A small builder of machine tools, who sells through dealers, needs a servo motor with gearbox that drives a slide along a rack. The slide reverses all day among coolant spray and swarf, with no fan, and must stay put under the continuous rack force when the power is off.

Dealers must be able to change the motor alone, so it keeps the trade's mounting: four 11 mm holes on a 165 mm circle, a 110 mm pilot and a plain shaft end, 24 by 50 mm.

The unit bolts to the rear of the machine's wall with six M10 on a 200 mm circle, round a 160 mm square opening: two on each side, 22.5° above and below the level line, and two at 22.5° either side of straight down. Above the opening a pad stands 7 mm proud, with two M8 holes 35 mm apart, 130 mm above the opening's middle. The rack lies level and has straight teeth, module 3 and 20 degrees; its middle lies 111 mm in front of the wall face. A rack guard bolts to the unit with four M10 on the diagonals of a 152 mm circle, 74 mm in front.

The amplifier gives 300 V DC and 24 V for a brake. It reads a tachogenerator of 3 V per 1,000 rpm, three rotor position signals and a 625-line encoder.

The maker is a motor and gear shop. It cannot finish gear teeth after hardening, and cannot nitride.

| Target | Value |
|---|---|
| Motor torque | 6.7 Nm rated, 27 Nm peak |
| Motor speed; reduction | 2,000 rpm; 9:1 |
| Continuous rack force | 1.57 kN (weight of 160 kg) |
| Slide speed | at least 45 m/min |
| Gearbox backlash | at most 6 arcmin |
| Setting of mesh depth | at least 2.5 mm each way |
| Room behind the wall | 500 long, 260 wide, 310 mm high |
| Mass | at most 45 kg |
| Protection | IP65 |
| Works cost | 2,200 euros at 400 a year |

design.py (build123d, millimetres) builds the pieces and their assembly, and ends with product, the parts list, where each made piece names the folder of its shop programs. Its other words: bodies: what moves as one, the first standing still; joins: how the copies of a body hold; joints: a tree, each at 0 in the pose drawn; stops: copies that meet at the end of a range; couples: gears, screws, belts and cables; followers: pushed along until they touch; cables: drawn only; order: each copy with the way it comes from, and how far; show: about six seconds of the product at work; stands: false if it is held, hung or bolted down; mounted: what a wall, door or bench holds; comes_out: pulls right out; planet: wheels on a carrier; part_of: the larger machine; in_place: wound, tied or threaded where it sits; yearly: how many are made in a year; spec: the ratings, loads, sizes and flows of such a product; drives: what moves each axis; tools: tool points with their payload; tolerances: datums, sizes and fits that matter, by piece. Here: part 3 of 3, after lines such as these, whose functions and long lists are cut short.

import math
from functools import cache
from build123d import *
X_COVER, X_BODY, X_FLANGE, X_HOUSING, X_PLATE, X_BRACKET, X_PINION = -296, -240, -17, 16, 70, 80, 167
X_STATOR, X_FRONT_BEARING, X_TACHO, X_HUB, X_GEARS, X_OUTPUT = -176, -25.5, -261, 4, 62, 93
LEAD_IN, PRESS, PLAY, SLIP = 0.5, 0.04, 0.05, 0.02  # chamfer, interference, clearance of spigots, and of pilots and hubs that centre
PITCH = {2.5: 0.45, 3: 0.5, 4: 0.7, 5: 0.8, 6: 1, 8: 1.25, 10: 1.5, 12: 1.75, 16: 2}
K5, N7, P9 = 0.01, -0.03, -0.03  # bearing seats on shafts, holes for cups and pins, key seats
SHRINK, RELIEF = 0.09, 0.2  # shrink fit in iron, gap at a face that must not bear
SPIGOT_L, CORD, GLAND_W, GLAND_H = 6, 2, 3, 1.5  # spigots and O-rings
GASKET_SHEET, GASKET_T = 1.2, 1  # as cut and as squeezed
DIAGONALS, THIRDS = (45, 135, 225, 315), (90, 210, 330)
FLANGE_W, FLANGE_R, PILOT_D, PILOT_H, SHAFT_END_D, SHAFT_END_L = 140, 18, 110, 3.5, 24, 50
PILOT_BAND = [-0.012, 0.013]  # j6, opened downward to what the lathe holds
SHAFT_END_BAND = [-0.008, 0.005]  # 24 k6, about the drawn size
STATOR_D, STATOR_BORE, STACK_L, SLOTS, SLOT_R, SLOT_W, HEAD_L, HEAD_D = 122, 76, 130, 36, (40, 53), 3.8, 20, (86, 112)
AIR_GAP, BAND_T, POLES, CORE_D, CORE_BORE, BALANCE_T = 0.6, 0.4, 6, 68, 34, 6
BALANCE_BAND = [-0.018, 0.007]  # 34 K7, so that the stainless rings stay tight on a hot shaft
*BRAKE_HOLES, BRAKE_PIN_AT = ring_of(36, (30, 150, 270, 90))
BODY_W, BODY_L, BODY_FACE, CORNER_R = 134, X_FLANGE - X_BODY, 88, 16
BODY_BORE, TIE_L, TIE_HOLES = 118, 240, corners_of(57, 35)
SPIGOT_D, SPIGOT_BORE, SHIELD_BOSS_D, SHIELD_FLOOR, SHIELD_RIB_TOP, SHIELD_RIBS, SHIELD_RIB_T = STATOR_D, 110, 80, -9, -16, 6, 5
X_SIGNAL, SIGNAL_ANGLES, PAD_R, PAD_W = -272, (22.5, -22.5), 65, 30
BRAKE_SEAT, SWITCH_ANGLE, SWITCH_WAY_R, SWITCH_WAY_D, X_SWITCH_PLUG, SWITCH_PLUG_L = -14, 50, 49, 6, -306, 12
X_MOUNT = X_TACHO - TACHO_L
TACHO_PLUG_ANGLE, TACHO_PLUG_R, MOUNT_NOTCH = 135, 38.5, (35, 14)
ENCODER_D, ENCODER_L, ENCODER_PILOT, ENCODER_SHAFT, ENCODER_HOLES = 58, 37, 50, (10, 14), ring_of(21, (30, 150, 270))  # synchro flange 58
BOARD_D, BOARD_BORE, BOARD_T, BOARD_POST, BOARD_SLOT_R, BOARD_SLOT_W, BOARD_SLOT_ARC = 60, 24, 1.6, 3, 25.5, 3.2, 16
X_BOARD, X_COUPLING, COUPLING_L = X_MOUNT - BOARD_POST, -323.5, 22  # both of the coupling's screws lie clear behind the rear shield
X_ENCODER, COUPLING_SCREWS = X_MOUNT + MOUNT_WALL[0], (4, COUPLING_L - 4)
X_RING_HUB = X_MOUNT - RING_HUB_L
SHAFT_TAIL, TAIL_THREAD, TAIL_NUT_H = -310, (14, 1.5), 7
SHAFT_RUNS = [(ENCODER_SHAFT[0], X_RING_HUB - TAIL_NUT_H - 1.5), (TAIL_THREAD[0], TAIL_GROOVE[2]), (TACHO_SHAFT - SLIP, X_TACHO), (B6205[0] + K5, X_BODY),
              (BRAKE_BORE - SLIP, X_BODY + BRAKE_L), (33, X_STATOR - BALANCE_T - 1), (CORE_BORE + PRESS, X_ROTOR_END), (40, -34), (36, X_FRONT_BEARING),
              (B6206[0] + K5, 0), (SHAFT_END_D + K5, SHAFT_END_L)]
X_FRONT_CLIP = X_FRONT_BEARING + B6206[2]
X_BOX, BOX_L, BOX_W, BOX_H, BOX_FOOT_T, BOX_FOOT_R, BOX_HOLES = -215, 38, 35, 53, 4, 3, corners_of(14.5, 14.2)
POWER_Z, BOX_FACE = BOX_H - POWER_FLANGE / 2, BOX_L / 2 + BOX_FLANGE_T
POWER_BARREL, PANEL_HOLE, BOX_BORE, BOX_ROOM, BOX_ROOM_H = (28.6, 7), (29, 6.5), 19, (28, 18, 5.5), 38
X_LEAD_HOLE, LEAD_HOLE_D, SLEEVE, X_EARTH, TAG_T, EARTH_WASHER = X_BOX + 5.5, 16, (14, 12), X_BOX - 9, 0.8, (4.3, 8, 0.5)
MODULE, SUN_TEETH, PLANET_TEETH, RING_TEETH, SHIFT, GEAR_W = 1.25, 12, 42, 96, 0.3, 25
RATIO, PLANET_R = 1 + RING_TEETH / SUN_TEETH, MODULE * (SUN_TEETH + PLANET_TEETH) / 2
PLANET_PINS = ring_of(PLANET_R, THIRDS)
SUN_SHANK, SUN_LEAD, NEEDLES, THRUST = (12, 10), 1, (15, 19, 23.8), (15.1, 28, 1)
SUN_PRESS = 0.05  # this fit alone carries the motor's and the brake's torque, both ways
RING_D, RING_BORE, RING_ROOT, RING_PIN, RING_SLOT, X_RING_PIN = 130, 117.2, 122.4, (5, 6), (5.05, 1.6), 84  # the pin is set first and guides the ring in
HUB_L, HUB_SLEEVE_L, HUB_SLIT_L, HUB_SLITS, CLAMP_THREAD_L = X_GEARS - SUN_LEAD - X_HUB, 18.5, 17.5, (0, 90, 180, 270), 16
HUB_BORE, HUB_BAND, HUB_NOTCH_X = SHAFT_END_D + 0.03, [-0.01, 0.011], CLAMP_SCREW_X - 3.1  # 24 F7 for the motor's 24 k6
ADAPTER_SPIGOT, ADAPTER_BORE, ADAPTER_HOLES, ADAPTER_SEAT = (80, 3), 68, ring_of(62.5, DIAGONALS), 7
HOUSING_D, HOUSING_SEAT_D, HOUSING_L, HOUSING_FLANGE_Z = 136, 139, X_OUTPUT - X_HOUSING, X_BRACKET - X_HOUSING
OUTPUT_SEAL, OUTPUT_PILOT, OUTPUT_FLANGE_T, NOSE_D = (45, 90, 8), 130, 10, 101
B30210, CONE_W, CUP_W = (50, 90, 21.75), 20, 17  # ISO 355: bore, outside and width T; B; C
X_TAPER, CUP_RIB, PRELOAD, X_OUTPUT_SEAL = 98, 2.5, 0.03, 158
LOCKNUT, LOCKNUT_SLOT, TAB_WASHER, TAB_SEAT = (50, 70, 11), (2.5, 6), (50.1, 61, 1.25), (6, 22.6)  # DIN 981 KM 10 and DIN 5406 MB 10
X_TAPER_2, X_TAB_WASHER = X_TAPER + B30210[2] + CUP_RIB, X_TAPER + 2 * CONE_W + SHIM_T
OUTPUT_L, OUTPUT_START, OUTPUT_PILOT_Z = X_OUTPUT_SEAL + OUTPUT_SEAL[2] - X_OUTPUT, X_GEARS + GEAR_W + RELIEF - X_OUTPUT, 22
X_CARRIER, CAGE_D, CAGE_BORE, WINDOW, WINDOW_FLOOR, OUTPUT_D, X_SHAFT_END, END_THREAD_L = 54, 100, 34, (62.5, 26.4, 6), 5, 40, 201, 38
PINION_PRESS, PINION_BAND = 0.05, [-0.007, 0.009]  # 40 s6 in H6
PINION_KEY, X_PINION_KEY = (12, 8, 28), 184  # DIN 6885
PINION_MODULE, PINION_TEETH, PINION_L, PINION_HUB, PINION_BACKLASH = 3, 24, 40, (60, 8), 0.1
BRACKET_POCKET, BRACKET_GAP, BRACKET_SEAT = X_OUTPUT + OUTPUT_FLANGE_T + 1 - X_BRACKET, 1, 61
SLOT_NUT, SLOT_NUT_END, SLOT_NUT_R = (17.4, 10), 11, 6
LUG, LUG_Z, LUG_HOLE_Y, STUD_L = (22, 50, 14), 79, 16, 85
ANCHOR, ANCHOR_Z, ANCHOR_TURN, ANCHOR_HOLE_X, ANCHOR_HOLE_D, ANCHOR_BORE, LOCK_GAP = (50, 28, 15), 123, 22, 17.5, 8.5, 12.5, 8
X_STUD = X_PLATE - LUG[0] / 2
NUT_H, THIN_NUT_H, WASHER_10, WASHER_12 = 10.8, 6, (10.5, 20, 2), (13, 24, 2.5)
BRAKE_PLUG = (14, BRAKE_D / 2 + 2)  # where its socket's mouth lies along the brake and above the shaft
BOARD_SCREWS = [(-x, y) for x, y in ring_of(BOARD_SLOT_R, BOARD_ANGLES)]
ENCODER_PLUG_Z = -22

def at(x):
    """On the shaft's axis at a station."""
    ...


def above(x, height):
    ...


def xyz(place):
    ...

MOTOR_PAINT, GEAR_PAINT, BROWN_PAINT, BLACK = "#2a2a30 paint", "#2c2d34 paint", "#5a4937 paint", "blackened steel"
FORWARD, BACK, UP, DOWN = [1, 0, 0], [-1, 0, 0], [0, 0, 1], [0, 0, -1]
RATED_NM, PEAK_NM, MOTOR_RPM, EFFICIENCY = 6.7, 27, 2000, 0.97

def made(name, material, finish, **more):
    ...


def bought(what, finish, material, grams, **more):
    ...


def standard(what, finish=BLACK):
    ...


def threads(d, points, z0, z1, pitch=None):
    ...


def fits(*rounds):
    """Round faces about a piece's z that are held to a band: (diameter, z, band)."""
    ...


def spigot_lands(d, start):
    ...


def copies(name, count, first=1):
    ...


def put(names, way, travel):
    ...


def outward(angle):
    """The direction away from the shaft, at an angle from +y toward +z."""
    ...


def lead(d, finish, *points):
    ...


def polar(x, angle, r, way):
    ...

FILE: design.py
def power_lead(d, finish, y, z, x_down, *end):
    """From a contact of the power socket, round the box's elbow and down to the body's wall."""
    return lead(d, finish, (X_BOX + BOX_FACE + GASKET_T - POWER_BARREL[1], y, BODY_W / 2 + POWER_Z + z, BACK), (x_down, y, 84, DOWN), *end)


def signal_lead(d, finish, angle, aside, *end):
    """From a signal socket, round the encoder mount's foot and on toward the cover."""
    return lead(d, finish, polar(X_SIGNAL + 2, angle + aside, PAD_R - 3, outward(angle + 180)), polar(X_MOUNT - 4, angle + aside, 49.5, BACK), *end)


X_HEAD = X_STATOR - HEAD_L
BEARING_STEEL, STEEL, CORE_STEEL = "bearing steel 100Cr6", "steel C45", "electrical steel M400-50A"
STATOR = "wound motor stator 122 x 76 x 130 of insulated 0.5 laminations, 36 slots, three phases, six poles, class F, 300 V 12 A"
BRAKE = "spring-applied holding brake 24 V DC 0.7 A 10 Nm, 90 x 40"
TACHO = "brushless tachogenerator, frameless, laminated, 3 V per 1000 rpm, 88 x 18"
ENCODER = "incremental encoder 58, 625 lines, 5 V"
TAPER = "tapered roller bearing 30210, 50 x 90 x 21.75"
PLANETS = range(1, len(THIRDS) + 1)
STUD_DEGREES = 360 / PITCH[12]  # for each mm
SETTING_DOWN = ANCHOR_Z - WASHER_12[2] - THIN_NUT_H - (LUG_Z + LUG[2] + NUT_H)
JAM_NUT_OFF = LUG_Z + STUD_L - (ANCHOR_Z + ANCHOR[2] + LOCK_GAP) + 1

product = {
    "name": "Servo gearmotor 6.7 Nm, 9:1, with rack pinion",
    "yearly": 400,
    "part_of": "rack-driven slide of a machine tool",
    "stands": False,
    "mounted": ["Mounting plate-1"],
    "pieces": {
        **made("Motor body", "aluminium 6063-T6", MOTOR_PAINT),
        **made("Front shield", "aluminium 6061-T6", MOTOR_PAINT),
        **made("Rear shield", "aluminium A356", MOTOR_PAINT),
        **made("Encoder cover", "aluminium A356", "#35353c paint"),
        **made("Motor shaft", STEEL, "steel", threads=[{"male": True, "d": TAIL_THREAD[0], "pitch": TAIL_THREAD[1], "from": [0, 0, SHAFT_RUNS[0][1]], "to": [0, 0, X_RING_HUB]}]),
        **made("Bearing spacer", STEEL, "steel"),
        **made("Commutation hub", "free-cutting steel 11SMnPb30", BLACK),
        **made("Rotor core", STEEL, "steel"),
        **made("Balancing ring", "stainless steel 304", "stainless"),
        **made("Bearing keeper", "mild steel S235", BLACK),
        **made("Encoder mount", "aluminium 6061-T6", "aluminium"),
        **made("Hall board", "FR4", "green"),
        **made("Power box", "aluminium 6061-T6", MOTOR_PAINT),
        **made("Box gasket", "rubber NBR", "black rubber"),
        **made("Power gasket", "rubber NBR", "black rubber"),
        **made("Signal gasket", "rubber NBR", "black rubber"),
        **made("Rating plate", "aluminium 5052-H32", "aluminium"),
        **made("Gearhead plate", "aluminium 5052-H32", "aluminium"),
        **made("Adapter", "aluminium 6061-T6", GEAR_PAINT),
        **made("Gear housing", "ductile iron", GEAR_PAINT),
        **made("Output housing", "ductile iron", GEAR_PAINT),
        **made("Input hub", "alloy steel 42CrMo4", "steel"),
        **made("Clamp ring", "alloy steel 42CrMo4", BLACK),
        **made("Sun gear", "case-hardening steel 16MnCr5", "steel"),
        **made("Planet gear", "case-hardening steel 16MnCr5", "steel"),
        **made("Ring gear", "alloy steel 42CrMo4", "steel"),
        **made("Planet pin", BEARING_STEEL, "steel"),
        **made("Carrier", "alloy steel 42CrMo4", "steel"),
        **made("Bearing shim", STEEL, "steel"),
        **made("Pinion", "case-hardening steel 16MnCr5", BLACK),
        **made("End washer", STEEL, BLACK),
        **made("Mounting plate", "mild steel S235", "#54423a paint"),
        **made("Bracket", "cast iron", BROWN_PAINT, inside="#1e1a17 paint"),
        **made("Slot nut", STEEL, BLACK, threads=threads(10, [(0, 0)], 0, SLOT_NUT[1])),
        **made("Adjuster lug", STEEL, BLACK, threads=threads(12, [(0, 0)], 0, LUG[2])),
        **made("Anchor block", STEEL, BLACK),
        "Stator stack": bought(STATOR, "steel", CORE_STEEL, 5200),
        "Stator winding": bought(STATOR, "copper", "copper", 2300),
        "Thermal switch": bought("bimetal thermal switch 155 C, normally closed", "white plastic", "PBT-GF30", 0.5),
        "Switch plug": bought("keyed wire-to-wire plug and socket, two poles, 1.25 pitch, 1 A", "white plastic", "PA6", 0.2),
        "Rotor magnet": bought("ferrite magnet row, Br 0.4 T, HcJ 380 kA/m, flat backed, R37, 30.8 x 8 x 130", "#3a3a3c plastic", "ferrite", 135),
        "Rotor band": bought("glass banding tape 0.4, resin bonded", "#cdbf8a plastic", "glass fibre", 22),
        "Front bearing inner": bought("ball bearing 6206-2RS, 30 x 62 x 16", "steel", BEARING_STEEL, 60),
        "Front bearing outer": bought("ball bearing 6206-2RS, 30 x 62 x 16", "steel", BEARING_STEEL, 140),
        "Rear bearing inner": standard("BEARING 6205", "steel"),
        "Rear bearing outer": standard("BEARING 6205", "steel"),
        "Input bearing inner": bought("ball bearing 6008, 40 x 68 x 15", "steel", BEARING_STEEL, 60),
        "Input bearing outer": bought("ball bearing 6008, 40 x 68 x 15", "steel", BEARING_STEEL, 130),
        "Output bearing cone": bought(TAPER, "steel", BEARING_STEEL, 360),
        "Output bearing cup": bought(TAPER, "steel", BEARING_STEEL, 180),
        "Needle cage": bought("needle roller cage K 15 x 19 x 24 ZW", "steel", BEARING_STEEL, 11),  # its needles are drawn as a sleeve that turns with the planet
        "Thrust washer": bought("thrust washer AS 1528", "steel", "spring steel", 3),
        "Wave washer": bought("wave spring washer for a 52 mm bore, free height 3, 250 N at 1.5", BLACK, "spring steel", 3),  # drawn flat
        "Front circlip": bought("circlip DIN 471 30 x 1.5", BLACK, "spring steel", 3, flexible=True),
        "Hub circlip": bought("circlip DIN 471 40 x 1.75", BLACK, "spring steel", 6, flexible=True),
        "Housing circlip": bought("circlip DIN 472 68 x 2.5", BLACK, "spring steel", 16, flexible=True),
        "Locknut": bought("shaft nut DIN 981 KM 10, M50 x 1.5", "steel", STEEL, 140, threads=threads(LOCKNUT[0], [(0, 0)], 0, LOCKNUT[2], 1.5)),
        "Tab washer": bought("tab washer DIN 5406 MB 10", "steel", "steel DC01", 11),
        "Motor seal": bought("shaft seal DIN 3760 30 x 47 x 7", "black rubber", "rubber NBR", 12),
        "Input seal": bought("shaft seal DIN 3760 45 x 62 x 7", "#5b3a29 rubber", "rubber FKM", 18),
        "Output seal": bought("shaft seal DIN 3760 45 x 90 x 8", "#5b3a29 rubber", "rubber FKM", 60),
        "Body O-ring": standard("ORING 119x2", "black rubber"),
        "Cover O-ring": standard("ORING 110x2", "black rubber"),
        "Housing O-ring": standard("ORING 127x2", "black rubber"),
        "Brake body": bought(BRAKE, "zinc steel", STEEL, 1150, threads=threads(5, BRAKE_HOLES, 0, 14)),
        "Brake hub": bought(BRAKE, "steel", STEEL, 260),
        "Brake key": bought("parallel key DIN 6885 A 8 x 7 x 18", "steel", STEEL, 7),
        "Core key": bought("parallel key DIN 6885 A 10 x 8 x 40", "steel", STEEL, 24),
        "Tacho key": bought("parallel key DIN 6885 A 5 x 5 x 22", "steel", STEEL, 4),
        "Tail nut": standard("ISO4035 M14x1.5", "zinc steel"),
        "Pinion key": bought("parallel key DIN 6885 A 12 x 8 x 28", "steel", STEEL, 19),
        "Tacho stator": bought(TACHO, "#8a5a3a plastic", CORE_STEEL, 420, threads=threads(3, BOARD_SCREWS, -BOARD_POST, 9 - BOARD_POST)),
        "Tacho rotor": bought(TACHO, "#3a3a3c plastic", STEEL, 120),
        "Commutation ring": bought("ferrite magnet ring 36 x 23.1 x 4, six poles on its face", "#3a3a3c plastic", "ferrite", 12),  # magnetised on its hub, which the keyway clocks
        "Encoder body": bought(ENCODER, "aluminium", "aluminium 6061-T6", 230, threads=threads(4, ENCODER_HOLES, 0, -9)),
        "Encoder shaft": bought(ENCODER, "steel", "stainless steel 303", 25),
        "Encoder coupling": bought("bellows coupling 24 x 22, bores 10", "stainless", "stainless steel 304", 25,
                                   threads=[{"male": False, "d": 4, "pitch": PITCH[4], "from": [0, 12, z], "to": [0, 5, z]} for z in COUPLING_SCREWS]),
        "Coupling screw": standard("ISO4026 M4x6"),
        "Power socket": bought("flange socket VG 95234 20A9, threaded, 500 V, nine size 12 crimp pins of 23 A, 41 A peak, earth leading", "#8c8a74 paint", "aluminium 6061-T6", 55),
        "Signal socket": bought("flange socket M23, twelve pins", "nickel", "brass C360", 35),
        "Earth tag": bought("ring terminal M4, 2.5 mm2", "tin", "copper", 0.25),
        "Earth washer": bought("toothed lock washer DIN 6797 A 4.3 x 8 x 0.5", "zinc steel", "spring steel", 0.14),  # drawn without its teeth
        "Drive rivet": bought("round head grooved pin ISO 8746 2 x 3", BLACK, "cold-heading steel C10C", 0.1),
        "Keeper seal": bought("bonded seal M4, 4.5 x 7 x 1, steel and NBR", "zinc steel", "steel DC01", 0.15),
        "Flange washer": bought("serrated safety washer VS 10, 10.5 x 16 x 1.5", BLACK, "spring steel", 1.3),
        "Lead sleeve": bought("glass silicone insulating sleeving 14 x 1, 12 long, 4 kV", "#b5482a rubber", "silicone", 0.7),
        "Keeper screw": standard("ISO4762 M4x25"),
        "Tie bolt": bought("socket head tie bolt M6 x 240, 8.8", BLACK, "bolt steel 23MnB4", 56,
                           threads=[{"male": True, "d": 6, "pitch": PITCH[6], "from": [0, 0, 24 - TIE_L], "to": [0, 0, -TIE_L]}]),
        "Brake screw": standard("ISO4762 M5x25"),
        "Board screw": standard("ISO4762 M3x8"),
        "Mount screw": standard("ISO4762 M4x35"),
        "Encoder screw": standard("ISO4762 M4x10"),
        "Cover screw": standard("ISO4762 M4x12"),
        "Signal screw": standard("ISO4762 M2.5x8"),
        "Box screw": standard("ISO4762 M3x10"),
        "Power screw": standard("ISO4762 M3x10"),
        "Earth screw": standard("ISO4762 M4x8", "zinc steel"),
        "Motor screw": standard("ISO4762 M10x30"),
        "Adapter screw": standard("ISO4762 M6x20"),
        "Clamp screw": standard("ISO4762 M6x25"),  # class 12.9
        "Housing screw": standard("ISO7380 M6x16"),
        "Bracket screw": standard("ISO4762 M6x70"),
        "Access plug": standard("ISO4026 M8x8"),
        "Oil plug": bought("taper screw plug DIN 906 M10 x 1", BLACK, "free-cutting steel 11SMnPb30", 4,
                           threads=[{"male": True, "d": 10, "pitch": 1, "from": [0, 0, 0], "to": [0, 0, -8]}]),  # drawn without its taper
        "Ring pin": standard("ISO2338 5x6", "steel"),
        "Stator pin": standard("ISO2338 5x8", "steel"),
        "Brake pin": standard("ISO2338 5x10", "steel"),
        "Flange screw": standard("ISO7380 M10x25"),
        "Pinion bolt": standard("ISO4017 M16x40"),
        "Front bolt": standard("ISO4017 M10x30", "zinc steel"),
        "Front washer": standard("ISO7089 M10", "zinc steel"),
        "Lug bolt": standard("ISO4017 M8x30", "zinc steel"),
        "Adjuster stud": standard("ROD M12x85"),
        "Stud nut": standard("ISO4032 M12"),
        "Setting nut": standard("ISO4035 M12"),
        "Jam nut": standard("ISO4035 M12", "zinc steel"),
        "Setting washer": standard("ISO7089 M12", "zinc steel"),
    },
    "bodies": {
        "frame": ["Mounting plate-1"],
        "output": ["Carrier-1", *copies("Planet pin", 3), *copies("Thrust washer", 6), *copies("Output bearing cone", 2), "Bearing shim-1", "Tab washer-1", "Locknut-1",
                   "Pinion key-1", "Pinion-1", "End washer-1", "Pinion bolt-1"],
        "rotor": ["Motor shaft-1", "Rotor core-1", *copies("Balancing ring", 2), *copies("Rotor magnet", POLES), "Rotor band-1", "Front bearing inner-1",
                  "Front circlip-1", "Rear bearing inner-1", "Brake hub-1", "Brake key-1", "Bearing spacer-1", "Core key-1", "Tacho key-1", "Tacho rotor-1",
                  "Commutation hub-1", "Commutation ring-1", "Tail nut-1", "Encoder coupling-1", *copies("Coupling screw", 2), "Encoder shaft-1",
                  "Input hub-1", "Clamp ring-1", "Clamp screw-1", "Input bearing inner-1", "Hub circlip-1", "Sun gear-1"],
        **{f"planet {k}": [f"Planet gear-{k}", f"Needle cage-{k}"] for k in PLANETS},
        "setting nut": ["Setting nut-1"],
        "anchor": ["Anchor block-1", "Setting washer-1"],
        "jam nut": ["Jam nut-1"],
    },
    "joins": [
        ["Stator stack-1", "Motor body-1", "press"],
        ["Stator pin-1", "Motor body-1", "press"],
        ["Thermal switch-1", "Stator winding-1", "glue"],
        ["Lead sleeve-1", "Motor body-1", "glue"],
        *[[name, "Motor shaft-1", "press"] for name in ("Rotor core-1", *copies("Balancing ring", 2), "Front bearing inner-1", "Rear bearing inner-1",
                                                        "Core key-1", "Tacho key-1", "Brake key-1")],
        ["Commutation ring-1", "Commutation hub-1", "glue"],
        ["Brake pin-1", "Rear shield-1", "press"],
        *[[name, "Rotor core-1", "glue"] for name in copies("Rotor magnet", POLES)],
        ["Rotor band-1", "Rotor magnet-1", "glue"],
        ["Input hub-1", "Motor shaft-1", "clamp"],  # its screw is drawn tight through the adapter, before the access plug goes in
        ["Clamp ring-1", "Input hub-1", "clamp"],
        ["Sun gear-1", "Input hub-1", "press"],
        ["Input bearing inner-1", "Input hub-1", "press"],
        ["Motor seal-1", "Front shield-1", "press"],
        ["Input seal-1", "Gear housing-1", "press"],
        ["Output seal-1", "Output housing-1", "press"],
        ["Ring gear-1", "Gear housing-1", "press"],
        ["Ring pin-1", "Gear housing-1", "press"],
        *[[name, "Carrier-1", "press"] for name in ("Pinion key-1", "Pinion-1", *copies("Planet pin", 3), *copies("Output bearing cone", 2))],
        *[[name, "Output housing-1", "press"] for name in copies("Output bearing cup", 2)],
        *[[name, "Motor body-1", "press"] for name in copies("Drive rivet", 2)],
        *[[name, "Gear housing-1", "press"] for name in copies("Drive rivet", 2, first=3)],
    ],
    "joints": [
        {"name": "output", "type": "hinge", "on": "frame", "moves": "output", "at": xyz(at(X_TAPER_2)), "axis": FORWARD},
        {"name": "motor", "type": "hinge", "on": "frame", "moves": "rotor", "at": xyz(at(X_FRONT_CLIP)), "axis": FORWARD},
        *[{"name": f"planet {k}", "type": "hinge", "on": "output", "moves": f"planet {k}", "at": xyz(at(X_GEARS + GEAR_W / 2) * Pos(*spot)), "axis": FORWARD}
          for k, spot in zip(PLANETS, PLANET_PINS)],
        # On the machine the anchor block is screwed fast and the plate slides 3 mm each way in its slots; here the block moves
        {"name": "mesh setting", "type": "screw", "on": "frame", "moves": "setting nut", "at": xyz(above(X_STUD, ANCHOR_Z)), "axis": UP, "pitch": PITCH[12],
         "range": [-SETTING_DOWN * STUD_DEGREES, LOCK_GAP * STUD_DEGREES]},
        {"name": "anchor", "type": "slide", "on": "frame", "moves": "anchor", "at": xyz(above(X_STUD, ANCHOR_Z)), "axis": UP, "range": [-SETTING_DOWN, LOCK_GAP]},
        {"name": "mesh lock", "type": "screw", "on": "frame", "moves": "jam nut", "at": xyz(above(X_STUD, ANCHOR_Z)), "axis": UP, "pitch": PITCH[12],
         "range": [-LOCK_GAP * STUD_DEGREES, JAM_NUT_OFF * STUD_DEGREES], "comes_out": True},
    ],
    "stops": [
        {"joint": "mesh setting", "at": -SETTING_DOWN * STUD_DEGREES, "between": ["Setting nut-1", "Stud nut-1"]},
        {"joint": "mesh lock", "at": -LOCK_GAP * STUD_DEGREES, "between": ["Jam nut-1", "Anchor block-1"]},
    ],
    "couples": [
        {"follows": "motor", "drive": "output", "ratio": RATIO, "between": ["Sun gear-1", "Planet gear-1"], "planet": True},
        *[{"follows": f"planet {k}", "drive": "output", "ratio": -RING_TEETH / PLANET_TEETH, "between": [f"Planet gear-{k}", "Ring gear-1"], "planet": True} for k in PLANETS],
    ],
    "followers": [{"joint": "anchor", "between": ["Setting washer-1", "Setting nut-1"], "toward": -1}],
    "drives": [{"joint": "output", "by": ["Stator winding-1", "Rotor magnet-1"], "rated": round(RATED_NM * RATIO * EFFICIENCY), "peak": round(PEAK_NM * RATIO * EFFICIENCY),
                "speed": round(6 * MOTOR_RPM / RATIO), "brake": True}],
    "tools": [{"on": "Pinion-1", "at": xyz(at(X_PINION + (PINION_L + PINION_HUB[1]) / 2) * Pos(PINION_MODULE * PINION_TEETH / 2, 0)), "payload_kg": 160}],
    # Supply: all rails come fused from the machine's amplifier, whose stop circuit opens the bus contactor and the brake rail, so that the brake closes.
    #   Phases U, V, W: 300 V bus, 12 A continuous, 48 A peak; power socket, two pins a phase (46 A continuous, 82 A peak), bridged to a 2.5 mm2 lead of the winding.
    #   Earth: the power socket's leading pin, of the same size; 2.5 mm2 to a locked screw of its own in the motor body. The box is bonded by its bare foot.
    #   Brake: 24 V DC, 0.7 A from the amplifier's brake output; power socket, the last two pins, one pair to the brake's keyed plug.
    #   Thermal switch: 24 V, 10 mA trip input; far signal socket, one pair to the switch plug, and on through the rear shield's floor.
    #   Tachogenerator: three phases and star point to the speed input; near signal socket, four cores to its keyed plug.
    #   Hall board: 15 V, 55 mA and three commutation inputs; near signal socket, five cores to the board's keyed plug.
    #   Encoder: 5 V, 120 mA, channels A, B and index to the control; far signal socket, eight cores to its keyed plug.
    #   Far signal socket: 1 ground, 2 the 5 V, 3 and 4 thermal switch, 5 to 10 encoder channels and their complements; 11 and 12 are not wired.
    #   Near signal socket: 1 ground, 5 to 7 commutation, 8 to 11 tachogenerator, 12 the 15 V; 2 to 4 are not wired.
    #   So swapped plugs put no supply on a wired pin, and the open switch loop trips the amplifier.
    #   Each pair or bundle of cores is drawn as one lead
    "cables": [
        *[power_lead(3, colour, y, -3, X_LEAD_HOLE + 1.5, (X_LEAD_HOLE + 1.5, y, 61, DOWN), (X_HEAD, y, 50, FORWARD))
          for colour, y in (("red plastic", -4), ("blue plastic", 0), ("black plastic", 4))],
        power_lead(2, "white plastic", -2, 1, X_LEAD_HOLE - 3, (X_LEAD_HOLE - 3, -2, 58, DOWN), (X_BODY + BRAKE_PLUG[0] - 4.5, 0, BRAKE_PLUG[1], BACK)),
        power_lead(3, "#9acd32 plastic", 3, 2, X_EARTH + 1, (X_EARTH, 6.5, BODY_W / 2 + TAG_T, DOWN)),
        signal_lead(3, "grey plastic", 112.5, 3, polar(-300, 115.5, 49, BACK), polar(-312, 126, 45, outward(240)), polar(-300, TACHO_PLUG_ANGLE, TACHO_PLUG_R + 1, FORWARD),
                    polar(X_MOUNT - 1.5, TACHO_PLUG_ANGLE, TACHO_PLUG_R + 1, FORWARD)),
        signal_lead(3, "black plastic", 112.5, -3, polar(-295, 106, 48, BACK), polar(-307, 98, 35, outward(285)), polar(-296, 90, 24, FORWARD), polar(X_BOARD - BOARD_T, 90, 24, FORWARD)),
        signal_lead(3.5, "grey plastic", 67.5, 3, polar(-335, 67.5, 49, BACK), polar(X_ENCODER + ENCODER_PLUG_Z, 67.5, 36, outward(247.5)),
                    polar(X_ENCODER + ENCODER_PLUG_Z, 67.5, ENCODER_D / 2 + 0.5, outward(247.5))),
        signal_lead(2, "white plastic", 67.5, -3, polar(-322, 64.5, SWITCH_WAY_R, BACK), polar(-330, 57, SWITCH_WAY_R, outward(327)), polar(-322, SWITCH_ANGLE, SWITCH_WAY_R, FORWARD),
                    polar(X_SWITCH_PLUG - SWITCH_PLUG_L, SWITCH_ANGLE, SWITCH_WAY_R, FORWARD)),
        lead(2, "white plastic", *[polar(x, SWITCH_ANGLE, SWITCH_WAY_R, FORWARD) for x in (X_SWITCH_PLUG, X_BODY)], polar(X_HEAD - 3.5, SWITCH_ANGLE, sum(HEAD_D) / 4, FORWARD)),
    ],
    "order": [
        {"put": ["Motor body-1"]}, put("Stator pin-1", UP, 20),
        {"group": "stator", "steps": [{"put": ["Stator stack-1", "Stator winding-1"]}, put("Thermal switch-1", BACK, 20)]},
        put("@stator", FORWARD, 200),
        put("Lead sleeve-1", UP, 30), put("Earth tag-1", UP, 20), put("Earth washer-1", UP, 20), put("Earth screw-1", UP, 20),
        put("Box gasket-1", UP, 30), put("Power box-1", UP, 30), put(["Box screw-2", "Box screw-3"], UP, 70),
        {"put": ["Box screw-1"], "path": [[0, 0, 11], [0, 20, 0]]}, {"put": ["Box screw-4"], "path": [[0, 0, 11], [0, -20, 0]]},
        put("Power gasket-1", FORWARD, 20), put("Power socket-1", FORWARD, 20), put(copies("Power screw", 4), FORWARD, 40),
        {"group": "rotor", "steps": [
            {"put": ["Motor shaft-1"]},
            put("Balancing ring-1", BACK, 280), put("Core key-1", UP, 20), put("Rotor core-1", BACK, 280), put("Balancing ring-2", BACK, 150),
            *[put(f"Rotor magnet-{k + 1}", outward(k * 360 / POLES), 30) for k in range(POLES)],
            {"put": ["Rotor band-1"], "in_place": "wound"},
            put(["Brake key-1", "Tacho key-1"], UP, 20), put("Bearing keeper-1", FORWARD, 100),
            put(["Front bearing inner-1", "Front bearing outer-1"], FORWARD, 90), put("Front circlip-1", FORWARD, 70),
            {"group": "front shield", "steps": [{"put": ["Front shield-1"]}, put("Body O-ring-1", BACK, 20)]},
            put("@front shield", FORWARD, 90), put(copies("Keeper seal", 4), FORWARD, 20), put(copies("Keeper screw", 4), FORWARD, 40), put("Motor seal-1", FORWARD, 70)]},
        put("@rotor", FORWARD, 310),
        put(["Brake body-1", "Brake hub-1"], BACK, 120), put("Bearing spacer-1", BACK, 100),
        put(["Rear bearing inner-1", "Rear bearing outer-1"], BACK, 80),
        {"group": "rear shield", "steps": [{"put": ["Rear shield-1"]}, put("Brake pin-1", FORWARD, 20), put("Body O-ring-2", FORWARD, 20), put("Wave washer-1", FORWARD, 40)]},
        put("@rear shield", BACK, 90), put(copies("Tie bolt", 4), FORWARD, 260), put(copies("Brake screw", 3), BACK, 80),
        put(["Tacho stator-1", "Tacho rotor-1"], BACK, 60), put("Hall board-1", BACK, 40), put(copies("Board screw", 3), BACK, 40),
        {"group": "commutation", "steps": [{"put": ["Commutation hub-1"]}, put("Commutation ring-1", FORWARD, 20)]},
        put("@commutation", BACK, 40), put("Tail nut-1", BACK, 30),  # then direct current holds the rotor, and the board is timed in its slots
        {"group": "encoder", "steps": [
            {"put": ["Encoder mount-1"]}, put(["Encoder body-1", "Encoder shaft-1"], BACK, 30), put(copies("Encoder screw", 3), FORWARD, 60),
            put("Encoder coupling-1", FORWARD, 50), put("Coupling screw-1", UP, 40)]},
        put("@encoder", BACK, 50), put(copies("Mount screw", 3), BACK, 120), put("Coupling screw-2", UP, 30),
        *[step for k, angle in enumerate(SIGNAL_ANGLES) for step in (
            put(f"Signal gasket-{k + 1}", outward(90 + angle), 20), put(f"Signal socket-{k + 1}", outward(90 + angle), 20),
            put(copies("Signal screw", 4, first=4 * k + 1), outward(90 + angle), 30))],
        put("Switch plug-1", BACK, 70), put("Cover O-ring-1", BACK, 90), put("Encoder cover-1", BACK, 90), put(copies("Cover screw", 4), BACK, 90),
        put("Rating plate-1", UP, 20), put(copies("Drive rivet", 2), UP, 20),
        {"group": "gearhead", "steps": [
            {"put": ["Gear housing-1"]}, put("Ring pin-1", DOWN, 20), put("Ring gear-1", FORWARD, 50),
            {"group": "input", "steps": [
                {"put": ["Input hub-1"]}, put("Sun gear-1", FORWARD, 30),
                put(["Input bearing inner-1", "Input bearing outer-1"], FORWARD, 70), put("Hub circlip-1", FORWARD, 60)]},
            put("@input", FORWARD, 100), put("Housing circlip-1", FORWARD, 70), put("Input seal-1", BACK, 40),
            {"group": "output", "steps": [
                {"put": ["Carrier-1"]},
                *[step for k, angle in zip(PLANETS, THIRDS) for step in (
                    {"group": f"planet {k}", "steps": [{"put": [f"Planet gear-{k}"]}, put(f"Needle cage-{k}", FORWARD, 40)]},
                    put(f"@planet {k}", outward(angle), 60), put(f"Thrust washer-{k + 3}", outward(angle), 60), put(f"Thrust washer-{k}", outward(angle), 60),
                    put(f"Planet pin-{k}", BACK, 60))],
                put("Output bearing cone-1", FORWARD, 120), put("Bearing shim-1", FORWARD, 100),
                {"group": "output housing", "steps": [  # the bearings are separable: their cups are pressed into the bare housing
                    {"put": ["Output housing-1"]}, put("Output bearing cup-1", BACK, 50), put("Output bearing cup-2", FORWARD, 60)]},
                put("@output housing", FORWARD, 130),
                put("Output bearing cone-2", FORWARD, 100), put("Tab washer-1", FORWARD, 80), put("Locknut-1", FORWARD, 80), put("Output seal-1", FORWARD, 60),
                # the pinion goes on while the carrier's cage can stand on the anvil
                put("Pinion key-1", UP, 30), put("Pinion-1", FORWARD, 50), put("End washer-1", FORWARD, 30), put("Pinion bolt-1", FORWARD, 60),
                put("Housing O-ring-1", BACK, 50)]},
            put("@output", FORWARD, 60), put(copies("Housing screw", 4), FORWARD, 90), put("Oil plug-1", DOWN, 30),
            put("Mounting plate-1", BACK, 90), put(copies("Flange washer", 4), FORWARD, 90), put(copies("Flange screw", 4), FORWARD, 90),
            put("Gearhead plate-1", UP, 50), put(copies("Drive rivet", 2, first=3), UP, 50),
            put("Clamp ring-1", BACK, 30), put("Clamp screw-1", DOWN, 70), put("Adapter-1", BACK, 30), put(copies("Adapter screw", 4), BACK, 40)]},
        put("@gearhead", FORWARD, 70), put(copies("Motor screw", 4), BACK, 40), put("Access plug-1", DOWN, 30),
        put("Bracket-1", FORWARD, 140), put(copies("Bracket screw", 4), FORWARD, 90),
        *[put(f"Slot nut-{k + 1}", outward(angle), 40) for k, angle in enumerate(DIAGONALS)],
        put(copies("Front washer", 4), FORWARD, 30), put(copies("Front bolt", 4), FORWARD, 50),
        put("Adjuster lug-1", UP, 50), put(copies("Lug bolt", 2), BACK, 40), put("Adjuster stud-1", UP, 40), put("Stud nut-1", UP, 90),
        put("Setting nut-1", UP, 70), put("Setting washer-1", UP, 60), put("Anchor block-1", UP, 60), put("Jam nut-1", UP, 40),
    ],
    "show": [
        {"move": {"mesh setting": 600}, "seconds": 0.8}, {"move": {"mesh setting": 0}, "seconds": 0.7},
        {"move": {"mesh lock": -LOCK_GAP * STUD_DEGREES}, "seconds": 1},
        {"move": {"output": 360}, "seconds": 2}, {"move": {"output": 0}, "seconds": 2},
    ],
    "tolerances": {
        "Motor body": fits((STATOR_D, SPIGOT_L / 2, "H6"), (STATOR_D, BODY_L / 2, "H6")),
        "Front shield": fits(*spigot_lands(SPIGOT_D, X_FLANGE - SPIGOT_L), (PILOT_D, PILOT_H / 2, PILOT_BAND)),
        "Rear shield": fits(*spigot_lands(SPIGOT_D, 0)),
        "Adapter": fits((PILOT_D + SLIP, PILOT_H / 2, "H7"), (ADAPTER_SPIGOT[0] - SLIP, X_HOUSING + 1, "h7")),
        "Gear housing": fits((ADAPTER_SPIGOT[0], ADAPTER_SPIGOT[1] / 2, "H7"), (RING_D, HOUSING_FLANGE_Z, "H6")),
        "Ring gear": fits((RING_D + SHRINK, GEAR_W / 2, "js6")),
        "Output housing": fits(*spigot_lands(RING_D, OUTPUT_START), (OUTPUT_PILOT - SLIP, OUTPUT_PILOT_Z - 2, "h7")),
        "Bracket": fits((OUTPUT_PILOT, BRACKET_POCKET + 2, "H7")),
        "Motor shaft": fits((SHAFT_END_D + K5, SHAFT_END_L / 2, SHAFT_END_BAND)),
        "Balancing ring": fits((CORE_BORE, BALANCE_T / 2, BALANCE_BAND)),
        "Input hub": fits((SUN_SHANK[0], HUB_L - SUN_SHANK[1] / 2, "H6"), (HUB_BORE, HUB_L / 2, HUB_BAND)),
        "Carrier": fits((B30210[0] + K5, X_TAPER + CONE_W / 2 - X_CARRIER, "js6"), (OUTPUT_D + PINION_PRESS, X_PINION_KEY - X_CARRIER, PINION_BAND)),
        "Sun gear": fits((SUN_SHANK[0] + SUN_PRESS, -SUN_SHANK[1] / 2, "js6")),
    },
    "spec": {
        "grams": 40000,  # an estimate: motor 18 kg, gearhead 13 kg, mounting and pinion 9 kg
        "volts": 300, "watts": 1400, "ip": 65,
        "loads": [{"joint": "output", "newton_metres": round(RATED_NM * RATIO * EFFICIENCY)}],
    },
}
